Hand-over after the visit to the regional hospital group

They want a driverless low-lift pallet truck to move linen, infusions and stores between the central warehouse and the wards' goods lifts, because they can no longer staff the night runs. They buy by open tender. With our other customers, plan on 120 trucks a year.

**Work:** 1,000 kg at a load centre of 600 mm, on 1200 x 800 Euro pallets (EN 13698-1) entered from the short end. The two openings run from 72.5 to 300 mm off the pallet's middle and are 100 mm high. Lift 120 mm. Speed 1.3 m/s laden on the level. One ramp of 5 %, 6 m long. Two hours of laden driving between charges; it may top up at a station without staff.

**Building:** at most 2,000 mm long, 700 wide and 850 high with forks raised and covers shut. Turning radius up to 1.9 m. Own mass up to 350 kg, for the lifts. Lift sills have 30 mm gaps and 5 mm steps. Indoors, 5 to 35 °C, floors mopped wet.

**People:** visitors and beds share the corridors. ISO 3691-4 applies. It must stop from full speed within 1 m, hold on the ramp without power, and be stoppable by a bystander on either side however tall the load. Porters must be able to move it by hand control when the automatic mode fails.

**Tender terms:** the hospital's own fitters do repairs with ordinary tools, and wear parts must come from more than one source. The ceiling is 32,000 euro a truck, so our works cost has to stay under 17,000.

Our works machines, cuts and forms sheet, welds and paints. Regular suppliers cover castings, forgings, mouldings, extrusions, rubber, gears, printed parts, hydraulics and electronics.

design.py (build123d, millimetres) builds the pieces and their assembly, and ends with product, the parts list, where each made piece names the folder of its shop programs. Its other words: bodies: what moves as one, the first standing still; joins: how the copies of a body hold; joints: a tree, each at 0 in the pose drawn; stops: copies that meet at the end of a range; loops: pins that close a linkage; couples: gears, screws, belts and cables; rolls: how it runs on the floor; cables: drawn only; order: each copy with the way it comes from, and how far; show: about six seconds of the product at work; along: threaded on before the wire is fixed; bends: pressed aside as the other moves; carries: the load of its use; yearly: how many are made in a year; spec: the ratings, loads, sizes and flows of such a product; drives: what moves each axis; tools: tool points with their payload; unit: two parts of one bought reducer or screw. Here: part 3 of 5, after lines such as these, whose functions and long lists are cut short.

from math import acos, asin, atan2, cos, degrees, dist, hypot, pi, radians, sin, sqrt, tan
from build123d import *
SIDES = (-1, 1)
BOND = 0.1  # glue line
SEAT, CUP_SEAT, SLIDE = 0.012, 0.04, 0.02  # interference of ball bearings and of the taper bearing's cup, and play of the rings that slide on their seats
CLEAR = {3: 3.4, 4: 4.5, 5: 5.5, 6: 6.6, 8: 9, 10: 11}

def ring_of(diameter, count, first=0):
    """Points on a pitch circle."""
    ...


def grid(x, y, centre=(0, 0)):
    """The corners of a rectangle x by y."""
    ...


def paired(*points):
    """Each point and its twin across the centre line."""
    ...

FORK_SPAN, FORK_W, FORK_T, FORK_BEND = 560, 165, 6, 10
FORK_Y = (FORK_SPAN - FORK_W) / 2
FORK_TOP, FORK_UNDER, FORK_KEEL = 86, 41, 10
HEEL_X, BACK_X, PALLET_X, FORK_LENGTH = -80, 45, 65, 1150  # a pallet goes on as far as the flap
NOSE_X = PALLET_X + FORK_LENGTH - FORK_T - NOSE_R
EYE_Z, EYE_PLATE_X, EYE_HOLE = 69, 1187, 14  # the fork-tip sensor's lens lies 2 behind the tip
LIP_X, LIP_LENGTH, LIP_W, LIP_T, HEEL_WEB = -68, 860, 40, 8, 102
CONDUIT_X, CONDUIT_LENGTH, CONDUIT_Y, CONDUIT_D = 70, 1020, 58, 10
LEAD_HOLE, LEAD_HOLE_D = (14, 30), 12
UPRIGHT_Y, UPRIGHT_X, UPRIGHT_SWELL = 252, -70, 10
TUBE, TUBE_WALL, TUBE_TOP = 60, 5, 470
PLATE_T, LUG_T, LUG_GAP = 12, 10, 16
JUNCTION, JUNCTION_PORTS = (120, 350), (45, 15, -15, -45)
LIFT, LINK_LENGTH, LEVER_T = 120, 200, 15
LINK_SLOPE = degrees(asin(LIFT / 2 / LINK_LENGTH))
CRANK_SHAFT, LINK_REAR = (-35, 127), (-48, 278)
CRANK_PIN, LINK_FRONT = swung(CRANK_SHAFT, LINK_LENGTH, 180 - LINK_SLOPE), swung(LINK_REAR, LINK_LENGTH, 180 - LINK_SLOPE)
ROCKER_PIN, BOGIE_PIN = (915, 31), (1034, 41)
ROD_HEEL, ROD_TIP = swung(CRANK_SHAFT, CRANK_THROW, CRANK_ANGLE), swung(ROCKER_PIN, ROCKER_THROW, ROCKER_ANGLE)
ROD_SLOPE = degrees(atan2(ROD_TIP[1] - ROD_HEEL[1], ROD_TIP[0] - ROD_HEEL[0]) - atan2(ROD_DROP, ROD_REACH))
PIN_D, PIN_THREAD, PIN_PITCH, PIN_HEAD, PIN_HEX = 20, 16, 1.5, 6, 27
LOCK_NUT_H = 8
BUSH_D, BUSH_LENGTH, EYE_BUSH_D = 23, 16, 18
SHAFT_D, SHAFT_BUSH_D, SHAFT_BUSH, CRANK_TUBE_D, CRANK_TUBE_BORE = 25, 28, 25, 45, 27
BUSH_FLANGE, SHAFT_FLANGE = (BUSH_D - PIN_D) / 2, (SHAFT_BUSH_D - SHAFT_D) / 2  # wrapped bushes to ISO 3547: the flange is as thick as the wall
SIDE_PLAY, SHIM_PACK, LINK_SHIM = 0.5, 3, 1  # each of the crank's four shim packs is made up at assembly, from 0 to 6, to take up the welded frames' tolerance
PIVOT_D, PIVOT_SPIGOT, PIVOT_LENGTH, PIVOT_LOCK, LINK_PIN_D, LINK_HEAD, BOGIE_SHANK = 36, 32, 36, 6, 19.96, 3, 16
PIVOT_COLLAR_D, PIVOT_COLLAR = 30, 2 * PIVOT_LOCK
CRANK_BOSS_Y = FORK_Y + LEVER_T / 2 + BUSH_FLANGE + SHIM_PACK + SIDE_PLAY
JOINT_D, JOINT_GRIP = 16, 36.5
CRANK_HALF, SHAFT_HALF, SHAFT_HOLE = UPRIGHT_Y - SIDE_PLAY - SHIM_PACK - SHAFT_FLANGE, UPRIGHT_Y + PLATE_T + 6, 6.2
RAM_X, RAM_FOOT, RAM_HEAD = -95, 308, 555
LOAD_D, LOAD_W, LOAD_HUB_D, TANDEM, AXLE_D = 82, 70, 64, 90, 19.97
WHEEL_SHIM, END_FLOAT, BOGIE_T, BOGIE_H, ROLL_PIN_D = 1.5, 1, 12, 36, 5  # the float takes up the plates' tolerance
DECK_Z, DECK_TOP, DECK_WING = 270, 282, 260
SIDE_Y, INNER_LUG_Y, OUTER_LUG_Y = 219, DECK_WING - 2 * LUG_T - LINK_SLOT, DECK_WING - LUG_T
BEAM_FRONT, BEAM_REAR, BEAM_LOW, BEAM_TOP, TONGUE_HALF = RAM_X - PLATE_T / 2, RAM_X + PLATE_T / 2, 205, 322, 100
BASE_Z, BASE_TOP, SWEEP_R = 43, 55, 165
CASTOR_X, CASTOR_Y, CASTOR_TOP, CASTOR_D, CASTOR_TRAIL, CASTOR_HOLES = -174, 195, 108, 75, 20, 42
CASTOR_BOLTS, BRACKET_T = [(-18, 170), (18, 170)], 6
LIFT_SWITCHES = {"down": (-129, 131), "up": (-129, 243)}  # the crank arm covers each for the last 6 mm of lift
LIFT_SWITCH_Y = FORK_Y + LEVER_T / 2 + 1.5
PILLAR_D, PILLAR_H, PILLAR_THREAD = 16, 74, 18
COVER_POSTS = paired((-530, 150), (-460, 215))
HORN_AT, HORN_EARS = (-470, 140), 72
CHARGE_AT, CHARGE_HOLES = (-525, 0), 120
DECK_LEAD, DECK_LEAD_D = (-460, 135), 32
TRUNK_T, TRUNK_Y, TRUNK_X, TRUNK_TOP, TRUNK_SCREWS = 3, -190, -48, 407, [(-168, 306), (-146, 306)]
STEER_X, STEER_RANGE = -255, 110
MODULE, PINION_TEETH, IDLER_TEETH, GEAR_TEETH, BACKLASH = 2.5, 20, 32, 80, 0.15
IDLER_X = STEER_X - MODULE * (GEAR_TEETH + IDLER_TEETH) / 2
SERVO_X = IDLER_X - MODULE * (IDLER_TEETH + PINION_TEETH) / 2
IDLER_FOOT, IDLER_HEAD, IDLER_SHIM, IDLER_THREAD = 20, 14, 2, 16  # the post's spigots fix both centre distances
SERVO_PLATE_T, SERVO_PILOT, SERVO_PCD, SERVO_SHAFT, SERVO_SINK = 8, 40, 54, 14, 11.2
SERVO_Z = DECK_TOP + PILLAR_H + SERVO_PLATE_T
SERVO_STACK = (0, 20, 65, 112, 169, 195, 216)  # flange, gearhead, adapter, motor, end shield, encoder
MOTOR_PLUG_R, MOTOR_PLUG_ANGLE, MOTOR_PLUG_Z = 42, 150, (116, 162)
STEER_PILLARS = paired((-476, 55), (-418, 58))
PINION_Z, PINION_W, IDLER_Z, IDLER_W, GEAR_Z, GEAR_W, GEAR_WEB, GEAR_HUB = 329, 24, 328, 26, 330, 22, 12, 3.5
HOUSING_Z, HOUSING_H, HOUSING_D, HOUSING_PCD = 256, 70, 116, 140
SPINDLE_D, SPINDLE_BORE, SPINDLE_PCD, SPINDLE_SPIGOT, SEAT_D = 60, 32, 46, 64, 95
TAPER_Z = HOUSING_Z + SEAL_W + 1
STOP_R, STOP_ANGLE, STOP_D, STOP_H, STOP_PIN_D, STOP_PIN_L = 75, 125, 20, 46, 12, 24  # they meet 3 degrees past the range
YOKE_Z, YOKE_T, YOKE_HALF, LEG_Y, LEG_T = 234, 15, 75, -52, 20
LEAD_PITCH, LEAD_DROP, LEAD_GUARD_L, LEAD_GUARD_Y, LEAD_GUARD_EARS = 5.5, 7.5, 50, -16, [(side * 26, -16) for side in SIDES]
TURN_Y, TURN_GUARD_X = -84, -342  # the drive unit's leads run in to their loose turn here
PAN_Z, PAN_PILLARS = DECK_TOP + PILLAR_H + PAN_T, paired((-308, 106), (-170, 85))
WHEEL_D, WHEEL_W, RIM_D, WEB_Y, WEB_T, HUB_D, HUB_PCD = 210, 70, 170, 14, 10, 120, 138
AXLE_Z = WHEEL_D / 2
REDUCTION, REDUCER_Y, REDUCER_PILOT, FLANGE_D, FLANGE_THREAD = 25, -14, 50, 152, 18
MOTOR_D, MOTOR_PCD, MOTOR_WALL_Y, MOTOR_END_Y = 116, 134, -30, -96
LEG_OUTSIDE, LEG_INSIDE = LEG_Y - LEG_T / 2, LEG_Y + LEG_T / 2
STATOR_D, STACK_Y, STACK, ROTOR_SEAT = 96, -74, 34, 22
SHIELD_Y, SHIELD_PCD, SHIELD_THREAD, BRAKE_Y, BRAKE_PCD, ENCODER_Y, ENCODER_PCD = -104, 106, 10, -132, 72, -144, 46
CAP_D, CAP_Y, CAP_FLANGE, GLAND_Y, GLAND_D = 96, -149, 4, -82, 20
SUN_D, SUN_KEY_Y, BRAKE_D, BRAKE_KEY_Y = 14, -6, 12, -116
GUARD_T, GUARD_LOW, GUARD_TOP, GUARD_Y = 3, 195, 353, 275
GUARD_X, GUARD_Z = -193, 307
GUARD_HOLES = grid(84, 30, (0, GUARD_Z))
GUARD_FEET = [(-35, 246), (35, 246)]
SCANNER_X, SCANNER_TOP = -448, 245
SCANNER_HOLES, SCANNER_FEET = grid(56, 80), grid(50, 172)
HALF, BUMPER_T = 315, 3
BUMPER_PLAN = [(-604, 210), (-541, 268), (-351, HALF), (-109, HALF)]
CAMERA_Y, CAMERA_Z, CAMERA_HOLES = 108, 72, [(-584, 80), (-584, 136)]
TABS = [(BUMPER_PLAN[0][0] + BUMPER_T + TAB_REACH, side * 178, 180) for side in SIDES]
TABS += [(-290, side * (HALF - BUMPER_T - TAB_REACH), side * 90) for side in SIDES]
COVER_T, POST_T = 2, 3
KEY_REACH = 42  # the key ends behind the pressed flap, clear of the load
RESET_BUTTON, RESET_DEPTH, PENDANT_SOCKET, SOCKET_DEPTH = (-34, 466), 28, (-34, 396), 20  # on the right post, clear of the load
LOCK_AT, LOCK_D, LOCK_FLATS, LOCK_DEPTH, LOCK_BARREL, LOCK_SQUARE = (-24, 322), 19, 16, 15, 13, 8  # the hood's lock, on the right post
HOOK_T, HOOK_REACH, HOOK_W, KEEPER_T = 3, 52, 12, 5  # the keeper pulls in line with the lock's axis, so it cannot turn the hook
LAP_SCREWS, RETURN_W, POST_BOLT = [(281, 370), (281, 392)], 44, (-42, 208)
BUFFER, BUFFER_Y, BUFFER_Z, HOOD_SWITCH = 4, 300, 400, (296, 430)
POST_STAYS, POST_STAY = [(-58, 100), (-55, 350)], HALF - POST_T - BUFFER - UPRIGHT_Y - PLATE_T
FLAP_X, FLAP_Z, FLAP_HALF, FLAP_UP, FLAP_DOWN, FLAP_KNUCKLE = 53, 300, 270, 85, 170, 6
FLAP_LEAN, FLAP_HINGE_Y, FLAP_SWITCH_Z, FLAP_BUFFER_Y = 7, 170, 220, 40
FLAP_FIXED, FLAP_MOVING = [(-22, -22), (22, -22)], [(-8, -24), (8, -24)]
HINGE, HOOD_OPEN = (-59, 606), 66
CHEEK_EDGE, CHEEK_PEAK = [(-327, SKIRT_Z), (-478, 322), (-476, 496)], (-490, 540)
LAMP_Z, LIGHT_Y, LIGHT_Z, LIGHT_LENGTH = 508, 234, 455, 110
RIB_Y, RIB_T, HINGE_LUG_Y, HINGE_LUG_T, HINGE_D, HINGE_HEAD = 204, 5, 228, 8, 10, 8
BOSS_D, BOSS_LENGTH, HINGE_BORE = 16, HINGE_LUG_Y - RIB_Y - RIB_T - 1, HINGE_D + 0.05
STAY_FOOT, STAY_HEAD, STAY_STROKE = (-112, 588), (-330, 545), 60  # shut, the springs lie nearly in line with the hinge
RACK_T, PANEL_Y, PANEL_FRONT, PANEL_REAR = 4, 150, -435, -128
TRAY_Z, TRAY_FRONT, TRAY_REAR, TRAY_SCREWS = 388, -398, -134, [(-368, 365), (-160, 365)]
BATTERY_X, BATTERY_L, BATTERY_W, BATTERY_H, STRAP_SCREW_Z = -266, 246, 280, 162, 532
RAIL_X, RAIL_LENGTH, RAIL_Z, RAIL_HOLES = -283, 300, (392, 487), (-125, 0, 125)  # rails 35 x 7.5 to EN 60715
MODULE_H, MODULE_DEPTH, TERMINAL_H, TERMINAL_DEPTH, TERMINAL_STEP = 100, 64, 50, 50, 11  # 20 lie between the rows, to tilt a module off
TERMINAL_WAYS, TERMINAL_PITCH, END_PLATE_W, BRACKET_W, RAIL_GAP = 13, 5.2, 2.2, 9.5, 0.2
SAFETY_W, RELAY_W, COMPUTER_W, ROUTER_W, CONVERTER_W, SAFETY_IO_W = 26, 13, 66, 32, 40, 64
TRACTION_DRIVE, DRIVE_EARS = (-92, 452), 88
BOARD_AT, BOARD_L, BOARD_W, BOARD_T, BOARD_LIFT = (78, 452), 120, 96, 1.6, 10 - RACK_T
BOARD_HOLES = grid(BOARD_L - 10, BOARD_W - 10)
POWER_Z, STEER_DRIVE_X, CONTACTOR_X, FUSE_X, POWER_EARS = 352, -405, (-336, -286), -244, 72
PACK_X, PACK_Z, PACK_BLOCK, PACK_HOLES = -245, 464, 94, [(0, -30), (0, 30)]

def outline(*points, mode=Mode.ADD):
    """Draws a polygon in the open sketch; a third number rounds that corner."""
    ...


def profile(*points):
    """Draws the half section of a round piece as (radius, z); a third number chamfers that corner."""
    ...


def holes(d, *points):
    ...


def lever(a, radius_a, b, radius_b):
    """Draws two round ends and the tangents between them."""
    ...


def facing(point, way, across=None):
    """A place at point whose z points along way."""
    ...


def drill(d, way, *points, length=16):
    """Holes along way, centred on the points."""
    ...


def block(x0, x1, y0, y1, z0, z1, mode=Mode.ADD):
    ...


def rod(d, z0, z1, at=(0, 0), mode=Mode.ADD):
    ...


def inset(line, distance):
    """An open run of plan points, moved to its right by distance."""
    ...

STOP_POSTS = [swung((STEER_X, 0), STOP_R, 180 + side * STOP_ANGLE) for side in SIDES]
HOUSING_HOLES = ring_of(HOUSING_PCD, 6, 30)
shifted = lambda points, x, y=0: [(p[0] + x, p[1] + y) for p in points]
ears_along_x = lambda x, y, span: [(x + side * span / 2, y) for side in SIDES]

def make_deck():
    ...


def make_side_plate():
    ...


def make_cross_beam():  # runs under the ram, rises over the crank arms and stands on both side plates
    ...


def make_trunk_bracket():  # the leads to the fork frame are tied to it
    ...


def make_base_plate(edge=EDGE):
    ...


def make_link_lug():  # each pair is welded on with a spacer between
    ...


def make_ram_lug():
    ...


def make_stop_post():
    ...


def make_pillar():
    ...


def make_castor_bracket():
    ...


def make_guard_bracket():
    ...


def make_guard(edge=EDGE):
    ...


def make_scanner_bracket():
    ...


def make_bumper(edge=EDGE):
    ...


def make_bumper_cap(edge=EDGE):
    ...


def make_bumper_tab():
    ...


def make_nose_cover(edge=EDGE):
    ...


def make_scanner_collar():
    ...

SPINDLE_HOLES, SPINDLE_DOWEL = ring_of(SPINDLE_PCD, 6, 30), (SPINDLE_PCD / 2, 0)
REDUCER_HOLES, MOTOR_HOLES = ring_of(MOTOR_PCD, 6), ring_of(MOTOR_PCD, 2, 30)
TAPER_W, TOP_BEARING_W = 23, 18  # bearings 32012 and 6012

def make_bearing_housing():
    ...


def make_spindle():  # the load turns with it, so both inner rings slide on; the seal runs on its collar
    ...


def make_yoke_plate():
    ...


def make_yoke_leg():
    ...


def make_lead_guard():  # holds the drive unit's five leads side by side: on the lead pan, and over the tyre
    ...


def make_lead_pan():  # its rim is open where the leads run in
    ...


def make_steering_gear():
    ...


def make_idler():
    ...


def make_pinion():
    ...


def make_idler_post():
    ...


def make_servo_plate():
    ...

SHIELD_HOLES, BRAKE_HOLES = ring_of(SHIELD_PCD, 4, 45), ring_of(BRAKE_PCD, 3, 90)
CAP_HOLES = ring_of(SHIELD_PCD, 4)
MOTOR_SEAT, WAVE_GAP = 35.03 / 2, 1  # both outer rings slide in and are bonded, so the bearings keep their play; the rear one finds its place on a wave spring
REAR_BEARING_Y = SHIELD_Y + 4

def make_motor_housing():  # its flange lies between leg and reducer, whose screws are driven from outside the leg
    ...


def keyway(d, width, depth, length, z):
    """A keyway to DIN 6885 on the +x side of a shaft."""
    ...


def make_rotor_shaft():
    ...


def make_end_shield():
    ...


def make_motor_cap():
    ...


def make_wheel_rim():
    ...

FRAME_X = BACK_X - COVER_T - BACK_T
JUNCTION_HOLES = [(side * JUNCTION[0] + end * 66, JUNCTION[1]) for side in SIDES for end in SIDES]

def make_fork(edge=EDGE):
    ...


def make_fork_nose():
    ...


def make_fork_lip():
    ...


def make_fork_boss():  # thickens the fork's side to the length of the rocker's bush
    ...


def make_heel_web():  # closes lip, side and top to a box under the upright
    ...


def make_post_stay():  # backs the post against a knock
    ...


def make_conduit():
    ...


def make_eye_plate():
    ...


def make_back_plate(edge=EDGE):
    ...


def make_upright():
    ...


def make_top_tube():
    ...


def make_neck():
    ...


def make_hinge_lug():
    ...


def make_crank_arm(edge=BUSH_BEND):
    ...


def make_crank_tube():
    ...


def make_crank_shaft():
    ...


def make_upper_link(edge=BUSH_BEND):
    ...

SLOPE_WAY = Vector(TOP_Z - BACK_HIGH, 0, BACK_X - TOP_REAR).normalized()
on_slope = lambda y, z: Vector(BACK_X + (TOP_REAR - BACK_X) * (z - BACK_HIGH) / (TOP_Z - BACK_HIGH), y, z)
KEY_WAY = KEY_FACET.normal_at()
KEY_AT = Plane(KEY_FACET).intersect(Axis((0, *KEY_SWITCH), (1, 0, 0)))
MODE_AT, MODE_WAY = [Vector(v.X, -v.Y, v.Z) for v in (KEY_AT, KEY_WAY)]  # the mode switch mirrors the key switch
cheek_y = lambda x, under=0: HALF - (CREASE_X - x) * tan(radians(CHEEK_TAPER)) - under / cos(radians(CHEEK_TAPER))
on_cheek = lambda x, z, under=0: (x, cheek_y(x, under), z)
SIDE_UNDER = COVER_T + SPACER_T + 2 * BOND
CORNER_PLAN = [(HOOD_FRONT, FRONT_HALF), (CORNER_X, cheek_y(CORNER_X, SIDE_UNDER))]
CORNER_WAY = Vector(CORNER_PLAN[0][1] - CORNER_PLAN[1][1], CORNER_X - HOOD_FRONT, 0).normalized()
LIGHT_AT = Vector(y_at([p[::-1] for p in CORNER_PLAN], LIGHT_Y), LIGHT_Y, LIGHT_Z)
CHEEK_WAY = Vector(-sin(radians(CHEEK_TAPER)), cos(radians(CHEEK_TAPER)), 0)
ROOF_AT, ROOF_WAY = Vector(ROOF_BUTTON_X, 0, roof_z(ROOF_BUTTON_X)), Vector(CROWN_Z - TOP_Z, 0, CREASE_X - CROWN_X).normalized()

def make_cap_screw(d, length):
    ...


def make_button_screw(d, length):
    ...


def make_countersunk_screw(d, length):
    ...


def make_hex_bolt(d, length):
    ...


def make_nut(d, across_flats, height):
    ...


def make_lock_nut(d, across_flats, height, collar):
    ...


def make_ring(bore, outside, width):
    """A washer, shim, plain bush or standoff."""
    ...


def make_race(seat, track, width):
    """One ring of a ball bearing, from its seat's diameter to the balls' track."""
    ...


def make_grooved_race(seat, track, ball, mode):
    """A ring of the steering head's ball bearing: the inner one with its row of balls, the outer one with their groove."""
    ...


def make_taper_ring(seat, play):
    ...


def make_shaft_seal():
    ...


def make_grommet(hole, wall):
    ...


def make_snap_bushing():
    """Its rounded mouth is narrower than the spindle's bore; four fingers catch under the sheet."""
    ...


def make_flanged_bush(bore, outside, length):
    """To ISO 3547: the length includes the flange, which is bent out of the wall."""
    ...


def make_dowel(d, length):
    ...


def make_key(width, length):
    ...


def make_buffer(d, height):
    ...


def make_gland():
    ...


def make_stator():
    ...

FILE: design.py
def make_reducer_spindle():
    with BuildPart() as part:
        with BuildSketch(Plane.XZ):
            profile((13.05, REDUCER_Y - 3), (REDUCER_PILOT / 2, REDUCER_Y - 3, 0.5), (REDUCER_PILOT / 2, REDUCER_Y), (FLANGE_D / 2, REDUCER_Y), (FLANGE_D / 2, 0), (35, 0), (35, 40), (38, 40),
                    (38, 48), (13.05, 48))
        revolve(axis=Axis.Z)
        drill(8, (0, 0, 1), *[(x, y, REDUCER_Y / 2) for x, y in REDUCER_HOLES], length=-REDUCER_Y)
    return part.part


def make_reducer_hub():
    with BuildPart() as part:
        with BuildSketch(Plane.XZ):
            profile((35.05, 0.3), (HUB_D / 2, 0.3), (HUB_D / 2, 2), (77, 2), (77, WEB_Y), (HUB_D / 2, WEB_Y), (HUB_D / 2, 56, 3), (0, 56), (0, 48.3), (38.3, 48.3), (38.3, 39.8), (35.05, 39.8))
        revolve(axis=Axis.Z)
        drill(8, (0, 0, 1), *[(x, y, WEB_Y - 6) for x, y in ring_of(HUB_PCD, 6)], length=12)
    return part.part


def keyed_hub(outside, z0, z1, bore, bore_end, key):
    rod(outside, z0, z1)
    rod(bore + 0.02, z0, bore_end, mode=Mode.SUBTRACT)
    block(0, bore / 2 + key / 2 - 0.2, -key / 2, key / 2, z0, bore_end, Mode.SUBTRACT)


def make_reducer_sun():
    with BuildPart() as part:
        keyed_hub(26, REDUCER_Y - 3, 48.2, SUN_D, 6, 5)
    return part.part


def make_brake():
    with BuildPart() as part:
        with BuildSketch(Plane.XZ):
            profile((11, BRAKE_Y), (42, BRAKE_Y, 1), (42, SHIELD_Y), (11, SHIELD_Y), (11, SHIELD_Y - 3.8), (30, SHIELD_Y - 3.8), (30, SHIELD_Y - 9.2), (11, SHIELD_Y - 9.2))
        revolve(axis=Axis.Z)
        drill(CLEAR[4], (0, 0, 1), *[(x, y, (BRAKE_Y + SHIELD_Y) / 2) for x, y in BRAKE_HOLES], length=30)
        drill(3, (0, 0, 1), *[(x, y, BRAKE_Y) for x, y in ring_of(ENCODER_PCD, 2)])
    return part.part


def make_brake_disc():
    with BuildPart() as part:
        rod(59, SHIELD_Y - 9, SHIELD_Y - 4)
        keyed_hub(21.8, SHIELD_Y - 22, SHIELD_Y - 2, BRAKE_D, SHIELD_Y, 4)
    return part.part


def make_encoder():
    with BuildPart() as part:
        with BuildSketch(Plane.XY.offset(BRAKE_Y)):
            SlotOverall(ENCODER_PCD + 9, 14)
            holes(CLEAR[3], *ring_of(ENCODER_PCD, 2))
        extrude(amount=-3)
        rod(36, ENCODER_Y, BRAKE_Y)
        rod(14.1, ENCODER_Y + 1, BRAKE_Y, mode=Mode.SUBTRACT)
    return part.part


def make_servo_flange():
    with BuildPart() as part:
        with BuildSketch(Plane.XZ):
            profile((8.55, -3), (SERVO_PILOT / 2, -3, 0.5), (SERVO_PILOT / 2, 0), (34, 0, 1), (34, SERVO_STACK[1]), (11.1, SERVO_STACK[1]), (11.1, 12), (8.55, 12))
        revolve(axis=Axis.Z)
        drill(5, (0, 0, 1), *[(x, y, 5.5) for x, y in ring_of(SERVO_PCD, 4, 45)], length=11)
    return part.part


def make_servo_section(k, d):
    """The gearhead's ring, the motor's stator, its end shield or its encoder."""
    with BuildPart() as part:
        with BuildSketch(Plane.XZ):
            profile((0, SERVO_STACK[k]), (d / 2, SERVO_STACK[k]), (d / 2, SERVO_STACK[k + 1], 0.8), (0, SERVO_STACK[k + 1]))
        revolve(axis=Axis.Z)
    return part.part


def make_servo_adapter():
    with BuildPart() as part:
        with BuildSketch(Plane.XY.offset(SERVO_STACK[2])):
            RectangleRounded(62, 62, 5)
        extrude(amount=30)
        rod(60, SERVO_STACK[2], SERVO_STACK[3])
        with BuildSketch(Plane.XY.offset(SERVO_STACK[2] + 30)):  # heads of the motor's screws
            with PolarLocations(35, 4, 45):
                Circle(4.25)
                RegularPolygon(2, 6, major_radius=False, mode=Mode.SUBTRACT)
        extrude(amount=5)
    return part.part


def make_motor_plug():
    with BuildPart() as part:
        block(25, MOTOR_PLUG_R + 7, -9, 9, *MOTOR_PLUG_Z)
        chamfer(part.faces().sort_by(Axis.X)[-1].edges(), 2)
        rod(60, *MOTOR_PLUG_Z, mode=Mode.SUBTRACT)
    return part.part


def make_servo_shaft():
    low = PINION_Z - SERVO_Z
    with BuildPart() as part:
        with BuildSketch(Plane.XZ):
            profile((0, low + 0.5), (SERVO_SHAFT / 2, low + 0.5, 0.6), (SERVO_SHAFT / 2, low + PINION_W), (8.5, low + PINION_W), (8.5, 12.1), (11, 12.1), (11, SERVO_STACK[1] - 0.1), (0, SERVO_STACK[1] - 0.1))
        revolve(axis=Axis.Z)
        extrude(keyway(SERVO_SHAFT, 5, 3, 18, low + PINION_W / 2), amount=5, mode=Mode.SUBTRACT)
        rod(5, low, low + 13, mode=Mode.SUBTRACT)
    return part.part


def make_castor_plate():
    with BuildPart() as part:
        with BuildSketch():
            RectangleRounded(56, 56, 5)
            holes(6, *grid(CASTOR_HOLES, CASTOR_HOLES))
        extrude(amount=-6)
        rod(16, -20, -6)
        rod(24, -23, -20)
    return part.part


def make_castor_fork():
    axle = (CASTOR_TRAIL, CASTOR_D / 2 - CASTOR_TOP)
    with BuildPart() as part:
        with BuildSketch(Plane.XZ):
            lever((0, -24), 14, axle, 12)
        extrude(amount=22, both=True)
        block(-60, 60, -17.3, 17.3, -100, -26, Mode.SUBTRACT)
        rod(50, -26, -6.1)
        rod(16.1, -20, -6, mode=Mode.SUBTRACT)
        rod(24.2, -23.2, -19.9, mode=Mode.SUBTRACT)
        with Locations(facing((axle[0], 0, axle[1]), (0, 1, 0))):
            Cylinder(6, 44)
    return part.part

def make_tyre(bore, outside, width, edge):
    with BuildPart() as part:
        with BuildSketch(Plane.XZ):
            outline((bore / 2, -width / 2), (outside / 2, -width / 2, edge), (outside / 2, width / 2, edge), (bore / 2, width / 2))
        revolve(axis=Axis.Z)
    return part.part


def make_load_hub():
    seat, half = (47 - SEAT) / 2, LOAD_W / 2
    with BuildPart() as part:
        with BuildSketch(Plane.XZ):
            profile((seat, -half, 0.5), (LOAD_HUB_D / 2, -half), (LOAD_HUB_D / 2, half), (seat, half, 0.5), (seat, half - 14), (21, half - 14), (21, 14 - half), (seat, 14 - half))
        revolve(axis=Axis.Z)
    return part.part


# ---------------------------------------------------------------- bought units: lift and hood

RAM_LENGTH, RAM_FLOOR, RAM_COLLAR, RAM_PORT = RAM_HEAD - RAM_FOOT, 37, 12, 44


def ram_eye(z, way):
    with BuildSketch(Plane.XZ) as eye:
        lever((0, z), 18, (0, z + way * 15), 17)
        holes(JOINT_D + 0.04, (0, z))
    extrude(eye.sketch, amount=LEVER_T / 2, both=True)


def make_ram_barrel():
    gland = RAM_FLOOR + RAM_COLLAR + LIFT
    with BuildPart() as part:
        with BuildSketch(Plane.XZ):
            profile((0, 26), (27.5, 26, 3), (27.5, gland + 35, 2), (20.03, gland + 35), (20.03, gland), (22.5, gland), (22.5, RAM_FLOOR), (0, RAM_FLOOR))
        revolve(axis=Axis.Z)
        ram_eye(0, 1)
        with Locations(facing((0, 30, RAM_PORT), (0, 1, 0))):  # port G1/4
            Cylinder(10, 12)
    return part.part


def make_ram():
    with BuildPart() as part:
        rod(44.9, RAM_FLOOR, RAM_FLOOR + RAM_COLLAR)
        rod(40, RAM_FLOOR, RAM_LENGTH - 26)
        ram_eye(RAM_LENGTH, -1)
    return part.part


def make_pump_block():
    with BuildPart() as part:
        block(-30, 30, -PACK_BLOCK / 2, PACK_BLOCK / 2, 0, PACK_BLOCK)
        rod(30, PACK_BLOCK, PACK_BLOCK + 34)  # lowering valve
        drill(8, (0, 0, 1), *[(x, y, 0) for x, y in PACK_HOLES], length=32)
    return part.part


def make_pack_drum(length):
    """The power pack's tank or motor."""
    with BuildPart() as part:
        with BuildSketch(Plane.XZ):
            outline((0, 0), (42, 0), (42, length, 8), (0, length))
        revolve(axis=Axis.Z)
    return part.part


HOOD = Pos(HINGE[0], 0, HINGE[1]) * Rot(0, HOOD_OPEN, 0) * Pos(-HINGE[0], 0, -HINGE[1])
opened = lambda x, y, z: (HOOD * Pos(x, y, z)).position
STAY_Y = (RIB_Y + RIB_T + HINGE_LUG_Y) / 2
STAY_LINE = opened(STAY_HEAD[0], 0, STAY_HEAD[1]) - Vector(STAY_FOOT[0], 0, STAY_FOOT[1])
STAY_PISTON = 112


def stay_eye(z):
    with BuildSketch(Plane.XZ) as eye:
        with Locations((0, z)):
            Circle(9.5)
        holes(HINGE_BORE, (0, z))
    extrude(eye.sketch, amount=9, both=True)


def make_stay_tube():
    with BuildPart() as part:
        with BuildSketch(Plane.XZ):
            profile((3.03, STAY_PISTON - 20), (7.5, STAY_PISTON - 20, 1.5), (7.5, STAY_LINE.length - 18, 2), (4, STAY_LINE.length - 18), (4, STAY_LINE.length - 7), (0, STAY_LINE.length - 7),
                    (0, STAY_PISTON + STAY_STROKE + 10), (6.25, STAY_PISTON + STAY_STROKE + 10), (6.25, STAY_PISTON), (3.03, STAY_PISTON))
        revolve(axis=Axis.Z)
        stay_eye(STAY_LINE.length)
    return part.part


def make_stay_rod():
    with BuildPart() as part:
        rod(6, 7, STAY_PISTON)
        rod(12.4, STAY_PISTON, STAY_PISTON + 8)
        stay_eye(0)
    return part.part


def make_hinge_base():
    """The flap hinge's fixed leaf: x along the pin, z out from the cover."""
    back = BACK_X - FLAP_X
    with BuildPart() as part:
        block(-30, 30, -30, 0, back, back + 1.8)
        for x in (-30, 16):
            block(x, x + 14, -3, 0, back, 0)
        with Locations(facing((-23, 0, 0), (1, 0, 0)), facing((23, 0, 0), (1, 0, 0))):
            Cylinder(5, 14)
        with Locations(facing((0, 0, 0), (1, 0, 0))):
            Cylinder(2.5, 32)
        drill(CLEAR[5], (0, 0, 1), *[(x, y, back) for x, y in FLAP_FIXED])
    return part.part


def make_hinge_leaf():
    with BuildPart() as part:
        block(-15.8, 15.8, -32, 0, FLAP_KNUCKLE - 5, FLAP_KNUCKLE)
        with Locations(facing((0, 0, 0), (1, 0, 0))):
            Cylinder(FLAP_KNUCKLE - 0.5, 31.6)
        drill(5.06, (1, 0, 0), (0, 0, 0), length=32)
        drill(5, (0, 0, 1), *[(x, y, FLAP_KNUCKLE) for x, y in FLAP_MOVING])
    return part.part


def make_hood_lock():
    """The lock's housing: z points out from the post. A quarter of its inner end is cut back for the barrel's stop."""
    bore, end = LOCK_BARREL / 2 + 0.03, 0.2 - LOCK_DEPTH
    with BuildPart() as part:
        with BuildSketch(Plane.XZ):
            profile((bore, end), (LOCK_D / 2, end), (LOCK_D / 2, 0), (11.5, 0), (11.5, 3, 1), (8.1, 3), (8.1, 0.9), (bore, 0.9))
        revolve(axis=Axis.Z)
        for x in (LOCK_FLATS / 2, -LOCK_FLATS / 2 - 2):
            block(x, x + 2, -10, 10, end, 0, Mode.SUBTRACT)
        block(-10, 2, -2, 10, end, end + 3, Mode.SUBTRACT)
    return part.part


def make_lock_barrel():
    square = -LOCK_DEPTH - HOOK_T + 0.3
    with BuildPart() as part:
        rod(LOCK_BARREL, -LOCK_DEPTH, 1)
        rod(16, 1, 3)
        block(-2, 2, 0, 8.5, -LOCK_DEPTH, 3 - LOCK_DEPTH)
        with BuildSketch(Plane.XY.offset(square)):
            RectangleRounded(LOCK_SQUARE, LOCK_SQUARE, 0.6)
        extrude(amount=HOOK_T)
        rod(5, square, square + 9, mode=Mode.SUBTRACT)
        block(-1, 1, -4, 4, -3, 3, Mode.SUBTRACT)  # keyway
    return part.part


def make_light_strip():
    with BuildPart() as part:
        with BuildSketch(Plane.XY.offset(-COVER_T - BOND)):
            SlotOverall(LIGHT_LENGTH + 14, 22)
        extrude(amount=-6)
        with BuildSketch(Plane.XY.offset(1.5)):
            SlotOverall(LIGHT_LENGTH, 12)
        extrude(amount=-5)
    return part.part


def make_light_guide():
    """Carries the status lamp's light round the hood's corner to the side lamp."""
    run = [tuple(LIGHT_AT + CORNER_WAY.cross(Vector(0, 0, 6.4)))[:2], CORNER_PLAN[1], on_cheek(CHEEK_PEAK[0], 0, SIDE_UNDER)[:2]]
    with BuildPart() as part:
        with BuildSketch():
            outline(*inset(run, -BOND), *inset(run, -1.5)[::-1])
        extrude(amount=5, both=True)
    return part.part


def make_bar(length, width, height):
    """A lamp, a display, an edge profile, a pad, a bridge or a contact strip."""
    with BuildPart() as part:
        Box(length, width, height)
    return part.part


def make_cable_clip():
    with BuildPart() as part:
        block(-8, 8, -6, 6, 0, 1.5)
        block(-5, 5, -4, 4, 0, 9)
        drill(5, (0, 1, 0), (0, 0, 5))
    return part.part


# ---------------------------------------------------------------- bought units: electrics


def make_scanner():
    with BuildPart() as part:
        with BuildSketch(Plane.XY.offset(GUARD_LOW)):
            RectangleRounded(90, 106, 12)
        extrude(amount=SCANNER_TOP - GUARD_LOW)
        drill(5, (0, 0, 1), *[(x, y, SCANNER_TOP) for x, y in SCANNER_HOLES], length=20)
    return part.part


def make_scanner_optics():
    with BuildPart() as part:
        with BuildSketch(Plane.XZ):
            outline((0, 154), (39, 154, 3), (39, 160), (43, GUARD_LOW), (0, GUARD_LOW))
        revolve(axis=Axis.Z)
    return part.part


def make_camera():
    front = BUMPER_PLAN[0][0] + BUMPER_T + 1
    with BuildPart() as part:
        with BuildSketch(Plane.YZ.offset(front)):
            with Locations((CAMERA_Y, BASE_TOP + 15)):
                RectangleRounded(90, 30, 6)
        extrude(amount=26)
        drill(12, (1, 0, 0), *[(front, CAMERA_Y + y, CAMERA_Z) for y in (-26, -6, 26)], length=2)
        drill(4, (0, 0, 1), *[(x, y, BASE_TOP) for x, y in CAMERA_HOLES], length=20)
    return part.part


def make_barrel_sensor(length):
    """An M12 sensor: its face is at z = 0, its lead leaves at the other end."""
    with BuildPart() as part:
        rod(12, 0, length - 6)
        rod(9, 0, length)
    return part.part


def make_hood_switch():
    with BuildPart() as part:
        add(make_barrel_sensor(32))
        rod(16, -2, 0)
    return part.part


def make_stop_button():
    with BuildPart() as part:
        with BuildSketch(Plane.XZ):
            outline((0, -44), (10, -44), (10, -14), (11, -14), (11, 0), (15, 0), (15, 12), (11, 12), (11, 22), (20, 24), (20, 38, 7), (0, 40))
        revolve(axis=Axis.Z)
    return part.part


def make_reset_button():
    with BuildPart() as part:
        with BuildSketch(Plane.XZ):
            profile((0, -RESET_DEPTH), (10, -RESET_DEPTH), (10, -14), (11, -14), (11, 0), (14, 0), (14, 3, 1), (10, 3), (10, 2), (0, 2))
        revolve(axis=Axis.Z)
    return part.part


def make_pendant_socket():
    with BuildPart() as part:
        with BuildSketch(Plane.XZ):
            profile((0, -SOCKET_DEPTH), (6, -SOCKET_DEPTH), (6, -12), (8, -12), (8, 0), (10, 0), (10, 4, 1), (6, 4), (6, -5), (4, -5), (4, 2), (0, 2))
        revolve(axis=Axis.Z)
    return part.part


def make_key_switch():
    with BuildPart() as part:
        with BuildSketch(Plane.XZ):
            profile((0, -32), (7, -32), (7, -12), (8, -12), (8, 0), (10, 0), (10, 4, 1), (7, 4), (7, 10, 1), (0, 10))
        revolve(axis=Axis.Z)
    return part.part


def make_switch_key():
    with BuildPart() as part:
        with BuildSketch(Plane.XZ):
            outline((-4, 10), (4, 10), (4, 17), (11, 20, 3), (11, KEY_REACH, 6), (-11, KEY_REACH, 6), (-11, 20, 3), (-4, 17))
            holes(5, (0, KEY_REACH - 6))
        extrude(amount=3, both=True)
    return part.part


def make_antenna():
    with BuildPart() as part:
        with BuildSketch(Plane.XZ):
            outline((0, -14), (6, -14), (6, 0), (24, 0), (23, 14, 8), (0, 14))
        revolve(axis=Axis.Z)
    return part.part


def eared(ears, width, screw):
    """The foot of a device with a fixing hole at each end, along y."""
    with BuildSketch() as foot:
        RectangleRounded(width, ears + 12, 4)
        holes(CLEAR[screw], (0, -ears / 2), (0, ears / 2))
    extrude(foot.sketch, amount=3)


def make_servo_drive(width):
    with BuildPart() as part:
        eared(DRIVE_EARS, width, 4)
        block(-width / 2, width / 2, -38, 38, 0, 30)
        with GridLocations(8, 0, width // 8 - 1, 1):
            block(-1.5, 1.5, -30, 38, 25, 30, Mode.SUBTRACT)
    return part.part


def make_drive_plug(width):
    with BuildPart() as part:
        block(-width / 2, width / 2, 0, 22, 0, 14)
        with GridLocations(10, 0, width // 10, 1):
            rod(5, 11, 14, (0, 12), Mode.SUBTRACT)
    return part.part


def make_contactor():
    with BuildPart() as part:
        eared(POWER_EARS, 24, 4)
        block(-22, 22, -29, 29, 0, 44)
        for side in SIDES:
            rod(8, 44, 56, (side * 12, 12))
    return part.part


def make_fuse_holder(width, depth):
    """The main fuse, the branch fuses, the precharge relay or the tilt sensor."""
    with BuildPart() as part:
        eared(POWER_EARS, 26, 4)
        block(-width / 2, width / 2, -29, 29, 0, depth)
    return part.part


def make_junction_box():
    with BuildPart() as part:
        eared(132, 30, 5)
        block(-25, 25, -58, 58, 0, 24)
        for y in JUNCTION_PORTS:
            for x in (-12, 12):
                rod(14, 24, 32, (x, y))
    return part.part


def make_horn():
    with BuildPart() as part:
        eared(HORN_EARS, 16, 5)
        rod(54, 0, 32)
        rod(14, 26, 32, mode=Mode.SUBTRACT)
    return part.part


def make_charge_block():
    with BuildPart() as part:
        eared(CHARGE_HOLES, 50, 6)
        block(-25, 25, -50, 50, 0, 14)
    return part.part


def make_battery():
    with BuildPart() as part:
        with BuildSketch():
            RectangleRounded(BATTERY_L, BATTERY_W, 6)
        extrude(amount=BATTERY_H)
        block(55, 95, 50, 90, BATTERY_H, BATTERY_H + 16)  # plug
        for x in (-70, 45):  # handles
            block(x - 7, x + 7, -50, 40, BATTERY_H, BATTERY_H + 18)
            block(x - 7, x + 7, -42, 32, BATTERY_H, BATTERY_H + 12, Mode.SUBTRACT)
    return part.part


def make_rail():
    with BuildPart() as part:
        with BuildSketch(Plane.YZ):
            half = [(13.5, 0), (13.5, 6.5), (17.5, 6.5), (17.5, 7.5), (12.5, 7.5), (12.5, 1)]
            outline(*half, *[(-y, z) for y, z in half[::-1]])
        extrude(amount=RAIL_LENGTH / 2, both=True)
        drill(CLEAR[4], (0, 0, 1), *[(x, 0, 0) for x in RAIL_HOLES])
    return part.part


def rail_housing(width, height, depth, step):
    """A housing that clips on a 35 mm rail, stepped back at both ends for its terminals."""
    half = [(17.5, 7.5), (17.5, 6.5), (17, 6.5), (17.5, 4), (24, 4), (24, 7.5), (height / 2, 7.5), (height / 2, depth - step), (height / 2 - step, depth - step), (height / 2 - step, depth)]
    with BuildSketch(Plane.YZ) as side:
        outline(*half, *[(-y, z) for y, z in half[::-1]])
    extrude(side.sketch, amount=width / 2, both=True)


def make_module(width, ways):
    with BuildPart() as part:
        rail_housing(width, MODULE_H, MODULE_DEPTH, 12)
        with Locations((0, 0, MODULE_DEPTH - 12)):
            with GridLocations(6, MODULE_H - 12, ways, 2):
                Cylinder(1.8, 6, mode=Mode.SUBTRACT)
        block(2 - width / 2, width / 2 - 2, -22, 22, MODULE_DEPTH - 0.6, MODULE_DEPTH, Mode.SUBTRACT)
    return part.part


def make_computer():
    with BuildPart() as part:
        rail_housing(COMPUTER_W, MODULE_H, MODULE_DEPTH, 2)
        with GridLocations(7, 0, 9, 1):
            block(-2, 2, -50, 50, MODULE_DEPTH - 8, MODULE_DEPTH, Mode.SUBTRACT)
    return part.part


def make_plug_row(width, ways):
    """Plug-in relays or plugs on a module's face."""
    with BuildPart() as part:
        block(-width / 2, width / 2, -ways * 5, ways * 5, 0, 2)
        with GridLocations(0, 10, 1, ways):
            block(-width / 2, width / 2, -4, 4, 2, 7)
    return part.part


def make_terminals():
    with BuildPart() as part:
        rail_housing(TERMINAL_WAYS * TERMINAL_PITCH, TERMINAL_H, TERMINAL_DEPTH, TERMINAL_STEP)
        with GridLocations(TERMINAL_PITCH, 0, TERMINAL_WAYS - 1, 1):
            block(-0.3, 0.3, -TERMINAL_H / 2, TERMINAL_H / 2, TERMINAL_DEPTH - TERMINAL_STEP - 2, TERMINAL_DEPTH, Mode.SUBTRACT)
        with Locations((0, 0, TERMINAL_DEPTH - TERMINAL_STEP)):
            with GridLocations(TERMINAL_PITCH, TERMINAL_H - TERMINAL_STEP, TERMINAL_WAYS, 2):
                Cylinder(1.7, 6, mode=Mode.SUBTRACT)
    return part.part


def make_rail_end(width, depth):
    """An end bracket, or the terminals' end plate."""
    with BuildPart() as part:
        rail_housing(width, TERMINAL_H, depth, TERMINAL_STEP)
    return part.part


# ---------------------------------------------------------------- places

X, Y, Z = Vector(1, 0, 0), Vector(0, 1, 0), Vector(0, 0, 1)
PAIRS = [(side, hand) for side in SIDES for hand in SIDES]
side_on = lambda point, y=0: Vector(point[0], y, point[1])
both = lambda y, point=(0, 0): [Pos(side_on(point, side * y)) for side in SIDES]
turned_pair = lambda x: [Pos(x, 0, 0) * Rot(0, 0, 180), Pos(x, 0, 0)]
outward = lambda y, *points: [facing(side_on(p, side * y), side * Y, X) for side in SIDES for p in points]
inward = lambda y, *points: [facing(side_on(p, side * y), -side * Y, X) for side in SIDES for p in points]
upward = lambda z, points: [Pos(x, y, z) for x, y in points]
downward = lambda z, points: [facing((x, y, z), -Z, X) for x, y in points]
in_forks = lambda point, y, way=1: [facing(side_on(point, side * FORK_Y + hand * y), way * hand * Y, X) for side, hand in PAIRS]
beside_forks = lambda point, y: [Pos(side_on(point, side * FORK_Y + hand * y)) for side, hand in PAIRS]
along_y = lambda point, y=0: facing(side_on(point, y), Y, X)

AXLE = along_y((STEER_X, AXLE_Z))
on_axle = lambda y, points=((0, 0),), way=1: [AXLE * facing((*p, y), way * Z, X) for p in points]
SERVO = Pos(SERVO_X, 0, SERVO_Z)
RODS = [place * Rot(0, -ROD_SLOPE, 0) for place in both(FORK_Y, ROD_HEEL)]
LOAD_AXLES = [side_on((BOGIE_PIN[0] + end * TANDEM / 2, BOGIE_PIN[1]), side * FORK_Y) for side, end in PAIRS]
on_load_axles = lambda y: [facing(axle + Y * (hand * y), -hand * Y, X) for axle in LOAD_AXLES for hand in SIDES]
JOINT_PINS = [along_y(point, y - LUG_GAP / 2 - LUG_T) for point, y in ((ROD_TIP, -FORK_Y), (ROD_TIP, FORK_Y), ((RAM_X, RAM_FOOT), 0), ((RAM_X, RAM_HEAD), 0))]
JOINT_PINS += [along_y(ROD_HEEL, side * FORK_Y - 16) for side in SIDES]
LINK_Y = OUTER_LUG_Y - SIDE_PLAY - LINK_SHIM - LEVER_T / 2
CRANK_BOSSES, LINK_BOSSES = inward(CRANK_BOSS_Y, CRANK_PIN), inward(UPRIGHT_Y, LINK_REAR)
LUG_PINS = [place * Rot(0, 0, 90) for place in outward(INNER_LUG_Y, LINK_FRONT)]
PIN_LOCKS = [place * facing((0, 0, PIVOT_LOCK - seat), Y, X) for places, seat in ((CRANK_BOSSES, PIVOT_LENGTH), (LUG_PINS, PIVOT_COLLAR), (LINK_BOSSES, PIVOT_LENGTH)) for place in places]
LEAD_GUARDS = [Pos(STEER_X, LEAD_GUARD_Y, YOKE_Z), facing((TURN_GUARD_X, TURN_Y, PAN_Z), -Z, Y)]
KEY_PLACE, MODE_PLACE = [facing(at, way, way.cross(Y)) for at, way in ((KEY_AT, KEY_WAY), (MODE_AT, MODE_WAY))]
ROOF_BUTTON = HOOD * facing(ROOF_AT, ROOF_WAY, Y)
on_post = lambda at, depth=0, way=1: facing(side_on(at, HALF - depth), way * Y, X)
CASTORS = [Pos(CASTOR_X, side * CASTOR_Y, CASTOR_TOP) for side in SIDES]
STAYS = [facing(side_on(STAY_FOOT, side * STAY_Y), STAY_LINE, Y.cross(STAY_LINE)) for side in SIDES]
FLAP_BASE = facing((FLAP_X, 0, FLAP_Z), X, Y)
FLAP = FLAP_BASE * Rot(-FLAP_LEAN, 0, 0)
cheek_place = lambda side, x, z, under: facing((x, side * cheek_y(x, under), z), Z, (CHEEK_WAY.Y, -side * CHEEK_WAY.X, 0))
slope_place = lambda at: facing(on_slope(*at), SLOPE_WAY, Y)
behind_slope = lambda at: slope_place(at) * facing((0, 0, -COVER_T), -Z, X)
on_rail = lambda x, row=0, y=0, out=0: facing((x, -PANEL_Y - out, RAIL_Z[row] + y), -Y, X)
on_power_panel = lambda x, z, out=0: facing((x, PANEL_Y + out, z), Y, -X)
on_tray = lambda y, z, out=0: facing((TRAY_FRONT - out, y, z), -X, -Y)
BOARD_POSTS = shifted(BOARD_HOLES, *BOARD_AT)
PACK_AXIS = Vector(PACK_X, PANEL_Y + PACK_BLOCK / 2, PACK_Z)
FLAP_REST_Z = FLAP_Z + (FLAP_X + FLAP_KNUCKLE / cos(radians(FLAP_LEAN)) - BACK_X - BUFFER) / tan(radians(FLAP_LEAN)) - 5  # the leaning flap touches this buffer's edge


if __name__ == "__main__":
    pillar, bush, shim = make_pillar(), make_flanged_bush(PIN_D, BUSH_D, BUSH_LENGTH), make_ring(20, 26, WHEEL_SHIM)
    m4, m4_short, m6, lock_nut = make_button_screw(4, 8), make_button_screw(4, 6), make_button_screw(6, 10), make_nut(PIN_THREAD, 24, LOCK_NUT_H)
    m8_16, m8_20, m8_25 = make_cap_screw(8, 16), make_cap_screw(8, 20), make_cap_screw(8, 25)
    m6_nut, m5_10, nut_12, buffer = make_lock_nut(6, 10, 5.2, 1.8), make_cap_screw(5, 10), make_nut(12, 18, 6), make_buffer(12, BUFFER)
    copies = lambda piece, places: [place * piece for place in places]
    assembly = Compound(children=[
        Pos(0, 0, DECK_Z) * make_deck(),  # Deck-1
        *copies(make_side_plate(), both(SIDE_Y + PLATE_T / 2)),  # Side plate
        Pos(RAM_X, 0, 0) * make_cross_beam(),  # Cross beam-1
        make_trunk_bracket(),  # Trunk bracket-1
        *copies(m5_10, [facing((BEAM_REAR + TRUNK_T, y, z), X, Y) for y, z in TRUNK_SCREWS]),  # Trunk bracket screw
        Pos(0, 0, BASE_Z) * make_base_plate(),  # Base plate-1
        *copies(make_link_lug(), [place for y in (INNER_LUG_Y, OUTER_LUG_Y) for place in both(y + LUG_T / 2, (LINK_FRONT[0], DECK_TOP))]),  # Link lug
        *copies(make_ram_lug(), both((LUG_GAP + LUG_T) / 2, (RAM_X, DECK_TOP))),  # Ram lug
        *copies(make_stop_post(), upward(DECK_TOP, STOP_POSTS)),  # Stop post
        *copies(pillar, upward(DECK_TOP, STEER_PILLARS) + downward(BASE_TOP + PILLAR_H, COVER_POSTS) + upward(DECK_TOP, PAN_PILLARS)),  # Pillar
        *copies(make_castor_bracket(), turned_pair(CASTOR_X)),  # Castor bracket
        *copies(make_ring(10.5, 20, 2), outward(SIDE_Y + PLATE_T + BRACKET_T, *shifted(CASTOR_BOLTS, CASTOR_X))),  # Castor washer
        *copies(make_hex_bolt(10, 20), outward(SIDE_Y + PLATE_T + BRACKET_T + 2, *shifted(CASTOR_BOLTS, CASTOR_X))),  # Castor bolt
        *copies(make_castor_plate(), CASTORS),  # Castor plate
        *copies(make_castor_fork(), CASTORS),  # Castor fork
        *copies(make_tyre(12.06, CASTOR_D, 34, 5), [along_y((CASTOR_X + CASTOR_TRAIL, CASTOR_D / 2), side * CASTOR_Y) for side in SIDES]),  # Castor wheel
        *copies(make_cap_screw(6, 12), [place * Pos(x, y, BRACKET_T) for place in CASTORS for x, y in grid(CASTOR_HOLES, CASTOR_HOLES)]),  # Castor screw
        *copies(make_guard_bracket(), turned_pair(GUARD_X)),  # Guard bracket
        *copies(m8_16, downward(DECK_Z - BRACKET_T, paired(*shifted(GUARD_FEET, GUARD_X)))),  # Guard bracket screw
        make_guard(),  # Guard-1
        *copies(m6, outward(GUARD_Y, *shifted(GUARD_HOLES, GUARD_X))),  # Guard screw
        make_bumper(),  # Bumper-1
        make_bumper_cap(),  # Bumper cap-1
        *copies(make_bumper_tab(), [Pos(x, y, BASE_TOP) * Rot(0, 0, angle) for x, y, angle in TABS]),  # Bumper tab
        *copies(make_hex_bolt(8, 20), downward(BASE_Z, [tab[:2] for tab in TABS])),  # Bumper screw
        make_nose_cover(),  # Nose cover-1
        make_scanner_collar(),  # Scanner collar-1
        *copies(make_hex_bolt(8, 25), downward(BASE_Z, COVER_POSTS)),  # Nose cover screw
        Pos(SCANNER_X, 0, 0) * make_scanner_bracket(),  # Scanner bracket-1
        Pos(SCANNER_X, 0, 0) * make_scanner(),  # Scanner-1
        Pos(SCANNER_X, 0, 0) * make_scanner_optics(),  # Scanner optics-1
        Pos(SCANNER_X - 46, 18, GUARD_LOW + 13) * make_bar(2, 26, 18),  # Scanner display-1
        Pos(SCANNER_X - 46, -22, GUARD_LOW + 13) * make_bar(2, 16, 10),  # Scanner lamp-1
        *copies(m5_10, upward(SCANNER_TOP + 3, shifted(SCANNER_HOLES, SCANNER_X))),  # Scanner screw
        *copies(make_cap_screw(6, 25), upward(DECK_TOP, shifted(SCANNER_FEET, SCANNER_X))),  # Scanner bracket screw
        *copies(m6_nut, downward(DECK_Z - 3, shifted(SCANNER_FEET, SCANNER_X))),  # Scanner bracket nut
        make_camera(),  # Depth camera-1
        *copies(make_hex_bolt(4, 20), downward(BASE_Z, CAMERA_HOLES)),  # Camera screw
        Pos(*HORN_AT, BASE_TOP) * Rot(0, 0, 90) * make_horn(),  # Horn-1
        *copies(m5_10, upward(BASE_TOP + 3, ears_along_x(*HORN_AT, HORN_EARS))),  # Horn screw
        facing((*CHARGE_AT, BASE_Z), -Z, X) * make_charge_block(),  # Charge block-1
        *copies(make_bar(44, 30, 3), upward(BASE_Z - 15.5, paired((CHARGE_AT[0], 28)))),  # Charge contact
        *copies(m6, downward(BASE_Z - 3, paired((CHARGE_AT[0], CHARGE_HOLES / 2)))),  # Charge block screw
        *copies(make_grommet(DECK_LEAD_D, PLATE_T), upward(DECK_Z, paired(DECK_LEAD))),  # Deck grommet
        *copies(make_barrel_sensor(40), outward(LIFT_SWITCH_Y, *LIFT_SWITCHES.values())[2:]),  # Lift switch
        *copies(nut_12, outward(SIDE_Y + PLATE_T, *LIFT_SWITCHES.values())[2:]),  # Lift switch nut

        Pos(STEER_X, 0, HOUSING_Z) * make_bearing_housing(),  # Bearing housing-1
        *copies(m8_25, upward(DECK_TOP, shifted(HOUSING_HOLES, STEER_X))),  # Bearing housing screw
        Pos(STEER_X, 0, TAPER_Z) * make_taper_ring(SEAT_D, 0.1),  # Taper bearing cup-1
        Pos(STEER_X, 0, TAPER_Z) * make_taper_ring(SPINDLE_D, 0),  # Taper bearing cone-1
        Pos(STEER_X, 0, HOUSING_Z) * make_shaft_seal(),  # Head seal-1
        Pos(STEER_X, 0, HOUSING_Z + HOUSING_H - TOP_BEARING_W) * make_grooved_race(SEAT_D, 73.6, 10.1, Mode.SUBTRACT),  # Top bearing outer-1
        Pos(STEER_X, 0, HOUSING_Z + HOUSING_H - TOP_BEARING_W) * make_grooved_race(SPINDLE_D, 73, 10, Mode.ADD),  # Top bearing inner-1
        Pos(STEER_X, 0, YOKE_Z) * make_spindle(),  # Spindle-1
        Pos(STEER_X, 0, YOKE_Z) * make_yoke_plate(),  # Yoke plate-1
        facing((STEER_X, LEG_INSIDE, AXLE_Z), -Y, X) * make_yoke_leg(),  # Yoke leg-1
        *copies(make_lead_guard(), LEAD_GUARDS),  # Lead guard
        *copies(m4, [place * ear for place in LEAD_GUARDS for ear in downward(-4.5, LEAD_GUARD_EARS)]),  # Lead guard screw
        Pos(STEER_X, 0, HOUSING_Z + HOUSING_H) * make_ring(SPINDLE_D + 0.2, 72, GEAR_Z - GEAR_HUB - HOUSING_Z - HOUSING_H),  # Head shim-1
        Pos(STEER_X, 0, GEAR_Z) * make_steering_gear(),  # Steering gear-1
        *copies(make_cap_screw(6, 25), upward(GEAR_Z + GEAR_WEB, shifted(SPINDLE_HOLES, STEER_X))),  # Steering gear screw
        Pos(STEER_X + SPINDLE_DOWEL[0], 0, GEAR_Z - 10) * make_dowel(6, 20),  # Gear dowel-1
        Pos(STEER_X - STOP_R, 0, GEAR_Z + GEAR_WEB - STOP_PIN_L) * make_dowel(STOP_PIN_D, STOP_PIN_L),  # Stop pin-1
        Pos(IDLER_X, 0, DECK_TOP) * make_idler_post(),  # Idler post-1
        Pos(IDLER_X, 0, IDLER_Z) * Rot(0, 0, 180 / IDLER_TEETH) * make_idler(),  # Idler-1
        *copies(make_race(42, 27.6, 12), [Pos(IDLER_X, 0, IDLER_Z + z) for z in (0, IDLER_W - 12)]),  # Idler bearing outer
        *copies(make_race(20, 27, 12), [Pos(IDLER_X, 0, IDLER_Z + z) for z in (0, IDLER_W - 12)]),  # Idler bearing inner
        Pos(IDLER_X, 0, IDLER_Z + IDLER_W) * make_ring(20.1, 26, IDLER_SHIM),  # Idler shim-1
        Pos(IDLER_X, 0, SERVO_Z) * make_ring(CLEAR[6], 22, 2),  # Idler washer-1
        Pos(IDLER_X, 0, SERVO_Z + 2) * make_cap_screw(6, 16),  # Idler screw-1
        SERVO * Pos(0, 0, -SERVO_PLATE_T) * make_servo_plate(),  # Servo plate-1
        *copies(m8_20, upward(SERVO_Z, STEER_PILLARS)),  # Servo plate screw

        SERVO * make_servo_flange(),  # Gearhead flange-1
        SERVO * make_servo_section(1, 68),  # Gearhead-1
        SERVO * make_servo_adapter(),  # Motor adapter-1
        SERVO * make_servo_section(3, 60),  # Steering motor-1
        SERVO * Rot(0, 0, MOTOR_PLUG_ANGLE) * make_motor_plug(),  # Motor plug-1
        SERVO * make_servo_section(4, 60),  # Steering motor shield-1
        SERVO * make_servo_section(5, 36),  # Steering encoder-1
        SERVO * make_servo_shaft(),  # Steering shaft-1
        *copies(make_countersunk_screw(5, 16), downward(SERVO_Z - SERVO_PLATE_T, shifted(ring_of(SERVO_PCD, 4, 45), SERVO_X))),  # Gearhead screw
        Pos(SERVO_X, 0, PINION_Z) * make_pinion(),  # Pinion-1
        Pos(SERVO_X + SERVO_SHAFT / 2 - 3, 0, PINION_Z + PINION_W / 2) * make_key(5, 18),  # Pinion key-1
        Pos(SERVO_X, 0, PINION_Z - 1.5) * make_ring(5.3, 20, 1.5),  # Pinion washer-1
        facing((SERVO_X, 0, PINION_Z - 1.5), -Z, X) * make_cap_screw(5, 12),  # Pinion screw-1
        make_lead_pan(),  # Lead pan-1
        *copies(make_button_screw(8, 16), upward(PAN_Z, PAN_PILLARS)),  # Pan screw
        Pos(STEER_X, 0, PAN_Z) * make_snap_bushing(),  # Pan bushing-1

        AXLE * make_motor_housing(),  # Motor housing-1
        *copies(make_cap_screw(8, 35), on_axle(LEG_OUTSIDE, MOTOR_HOLES, -1)),  # Motor housing screw
        AXLE * Pos(0, 0, STACK_Y) * make_stator(),  # Stator-1
        AXLE * Pos(0, 0, STACK_Y) * make_ring(ROTOR_SEAT + 0.04, 55, STACK),  # Rotor-1
        AXLE * make_rotor_shaft(),  # Rotor shaft-1
        *copies(make_race(35, 23.4, 10), on_axle(MOTOR_WALL_Y) + on_axle(REAR_BEARING_Y)),  # Motor bearing outer
        *copies(make_race(17, 22.8, 10), on_axle(MOTOR_WALL_Y) + on_axle(REAR_BEARING_Y)),  # Motor bearing inner
        AXLE * Pos(SUN_D / 2 - 3, 0, SUN_KEY_Y) * make_key(5, 16),  # Sun key-1
        AXLE * Pos(BRAKE_D / 2 - 2.5, 0, BRAKE_KEY_Y) * make_key(4, 14),  # Brake key-1
        AXLE * make_end_shield(),  # End shield-1
        AXLE * Pos(0, 0, REAR_BEARING_Y - WAVE_GAP) * make_ring(30, 34.6, WAVE_GAP),  # Wave spring-1
        *copies(make_cap_screw(5, 16), on_axle(SHIELD_Y, SHIELD_HOLES, -1)),  # Shield screw
        AXLE * make_brake(),  # Brake-1
        AXLE * make_brake_disc(),  # Brake disc-1
        *copies(make_cap_screw(4, 35), on_axle(BRAKE_Y, BRAKE_HOLES, -1)),  # Brake screw
        AXLE * make_encoder(),  # Wheel encoder-1
        AXLE * Pos(0, 0, ENCODER_Y + 2) * make_ring(8.03, 14, 9),  # Encoder disc-1
        *copies(make_cap_screw(3, 8), on_axle(BRAKE_Y - 3, ring_of(ENCODER_PCD, 2), -1)),  # Encoder screw
        AXLE * make_motor_cap(),  # Motor cap-1
        *copies(make_cap_screw(4, 10), on_axle(SHIELD_Y - CAP_FLANGE, CAP_HOLES, -1)),  # Motor cap screw
        Pos(STEER_X, GLAND_Y, AXLE_Z + MOTOR_D / 2) * make_gland(),  # Motor gland-1
        AXLE * make_reducer_spindle(),  # Reducer spindle-1
        AXLE * make_reducer_hub(),  # Reducer hub-1
        AXLE * make_reducer_sun(),  # Reducer sun-1
        *copies(make_cap_screw(8, 60), on_axle(LEG_OUTSIDE, REDUCER_HOLES, -1)),  # Reducer screw
        AXLE * make_wheel_rim(),  # Wheel rim-1
        AXLE * make_tyre(RIM_D, WHEEL_D, WHEEL_W, 6),  # Drive tyre-1
        *copies(m8_20, on_axle(WEB_Y + WEB_T, ring_of(HUB_PCD, 6))),  # Wheel screw

        *copies(make_fork(), both(FORK_Y)),  # Fork
        *copies(make_fork_nose(), both(FORK_Y, (NOSE_X, 0))),  # Fork nose
        *copies(make_fork_lip(), beside_forks((LIP_X, FORK_UNDER + LIP_T / 2), FORK_W / 2 - FORK_T - LIP_W / 2)),  # Fork lip
        *copies(make_fork_boss(), in_forks(ROCKER_PIN, FORK_W / 2 - FORK_T, -1)),  # Fork boss
        *copies(make_heel_web(), both(UPRIGHT_Y + PLATE_T / 2, (LIP_X, 0))),  # Heel web
        *copies(make_conduit(), [place * Pos(0, CONDUIT_Y, 0) for place in both(FORK_Y, (CONDUIT_X, FORK_TOP - FORK_T - CONDUIT_D / 2))]),  # Conduit
        *copies(make_eye_plate(), both(FORK_Y, (EYE_PLATE_X, 0))),  # Sensor plate
        *copies(make_barrel_sensor(40), [facing((EYE_PLATE_X + 26, side * FORK_Y, EYE_Z), -X, Y) for side in SIDES]),  # Fork tip sensor
        *copies(nut_12, [facing((EYE_PLATE_X, side * FORK_Y, EYE_Z), -X, Y) for side in SIDES]),  # Fork tip nut
        *copies(make_grommet(LEAD_HOLE_D, FORK_T), [place * Pos(*LEAD_HOLE, FORK_TOP - FORK_T) for place in both(FORK_Y)]),  # Fork grommet
        Pos(FRAME_X, 0, 0) * make_back_plate(),  # Back plate-1
        *copies(make_upright(), both(UPRIGHT_Y + PLATE_T / 2)),  # Upright
        *copies(make_post_stay(), outward(UPRIGHT_Y + PLATE_T, *POST_STAYS)),  # Post stay
        *copies(buffer, inward(UPRIGHT_Y + PLATE_T + POST_STAY, *POST_STAYS)),  # Post buffer
        *copies(make_hex_bolt(8, 55), outward(HALF - POST_T - 5.5, POST_BOLT)),  # Post bolt
        *copies(make_nut(8, 13, 6.8), outward(UPRIGHT_Y + PLATE_T, POST_BOLT)),  # Post bolt nut
        Pos(FRAME_X - TUBE / 2, 0, TUBE_TOP - TUBE / 2) * make_top_tube(),  # Top tube-1
        *copies(make_neck(), both((LUG_GAP + LUG_T) / 2)),  # Neck
        *copies(make_hinge_lug(), both(HINGE_LUG_Y + HINGE_LUG_T / 2)),  # Hinge lug
        *copies(make_junction_box(), [facing((FRAME_X, side * JUNCTION[0], JUNCTION[1]), -X, Z) for side in SIDES]),  # Junction box
        *copies(m5_10, [facing((FRAME_X - 3, y, z), -X, Y) for y, z in JUNCTION_HOLES]),  # Junction box screw

        *copies(make_crank_arm(), both(FORK_Y, CRANK_SHAFT)),  # Crank arm
        along_y(CRANK_SHAFT) * make_crank_tube(),  # Crank tube-1
        along_y(CRANK_SHAFT) * make_crank_shaft(),  # Crank shaft-1
        *copies(make_flanged_bush(SHAFT_D, SHAFT_BUSH_D, SHAFT_BUSH), outward(CRANK_HALF, CRANK_SHAFT)),  # Shaft bush
        *copies(make_ring(SHAFT_D, 35, SHIM_PACK), outward(CRANK_HALF + SHAFT_FLANGE, CRANK_SHAFT)),  # Shaft shim
        facing((UPRIGHT_X, UPRIGHT_Y + PLATE_T / 2, CRANK_SHAFT[1]), -X, Y) * make_cap_screw(6, 30),  # Shaft stop screw-1
        *copies(make_upper_link(), [place * Rot(0, LINK_SLOPE, 0) for place in both(LINK_Y, LINK_REAR)]),  # Upper link
        *copies(bush, outward(FORK_Y + LEVER_T / 2, CRANK_PIN) + inward(LINK_Y - LEVER_T / 2, LINK_FRONT) + inward(LINK_Y - LEVER_T / 2, LINK_REAR)),  # Link bush
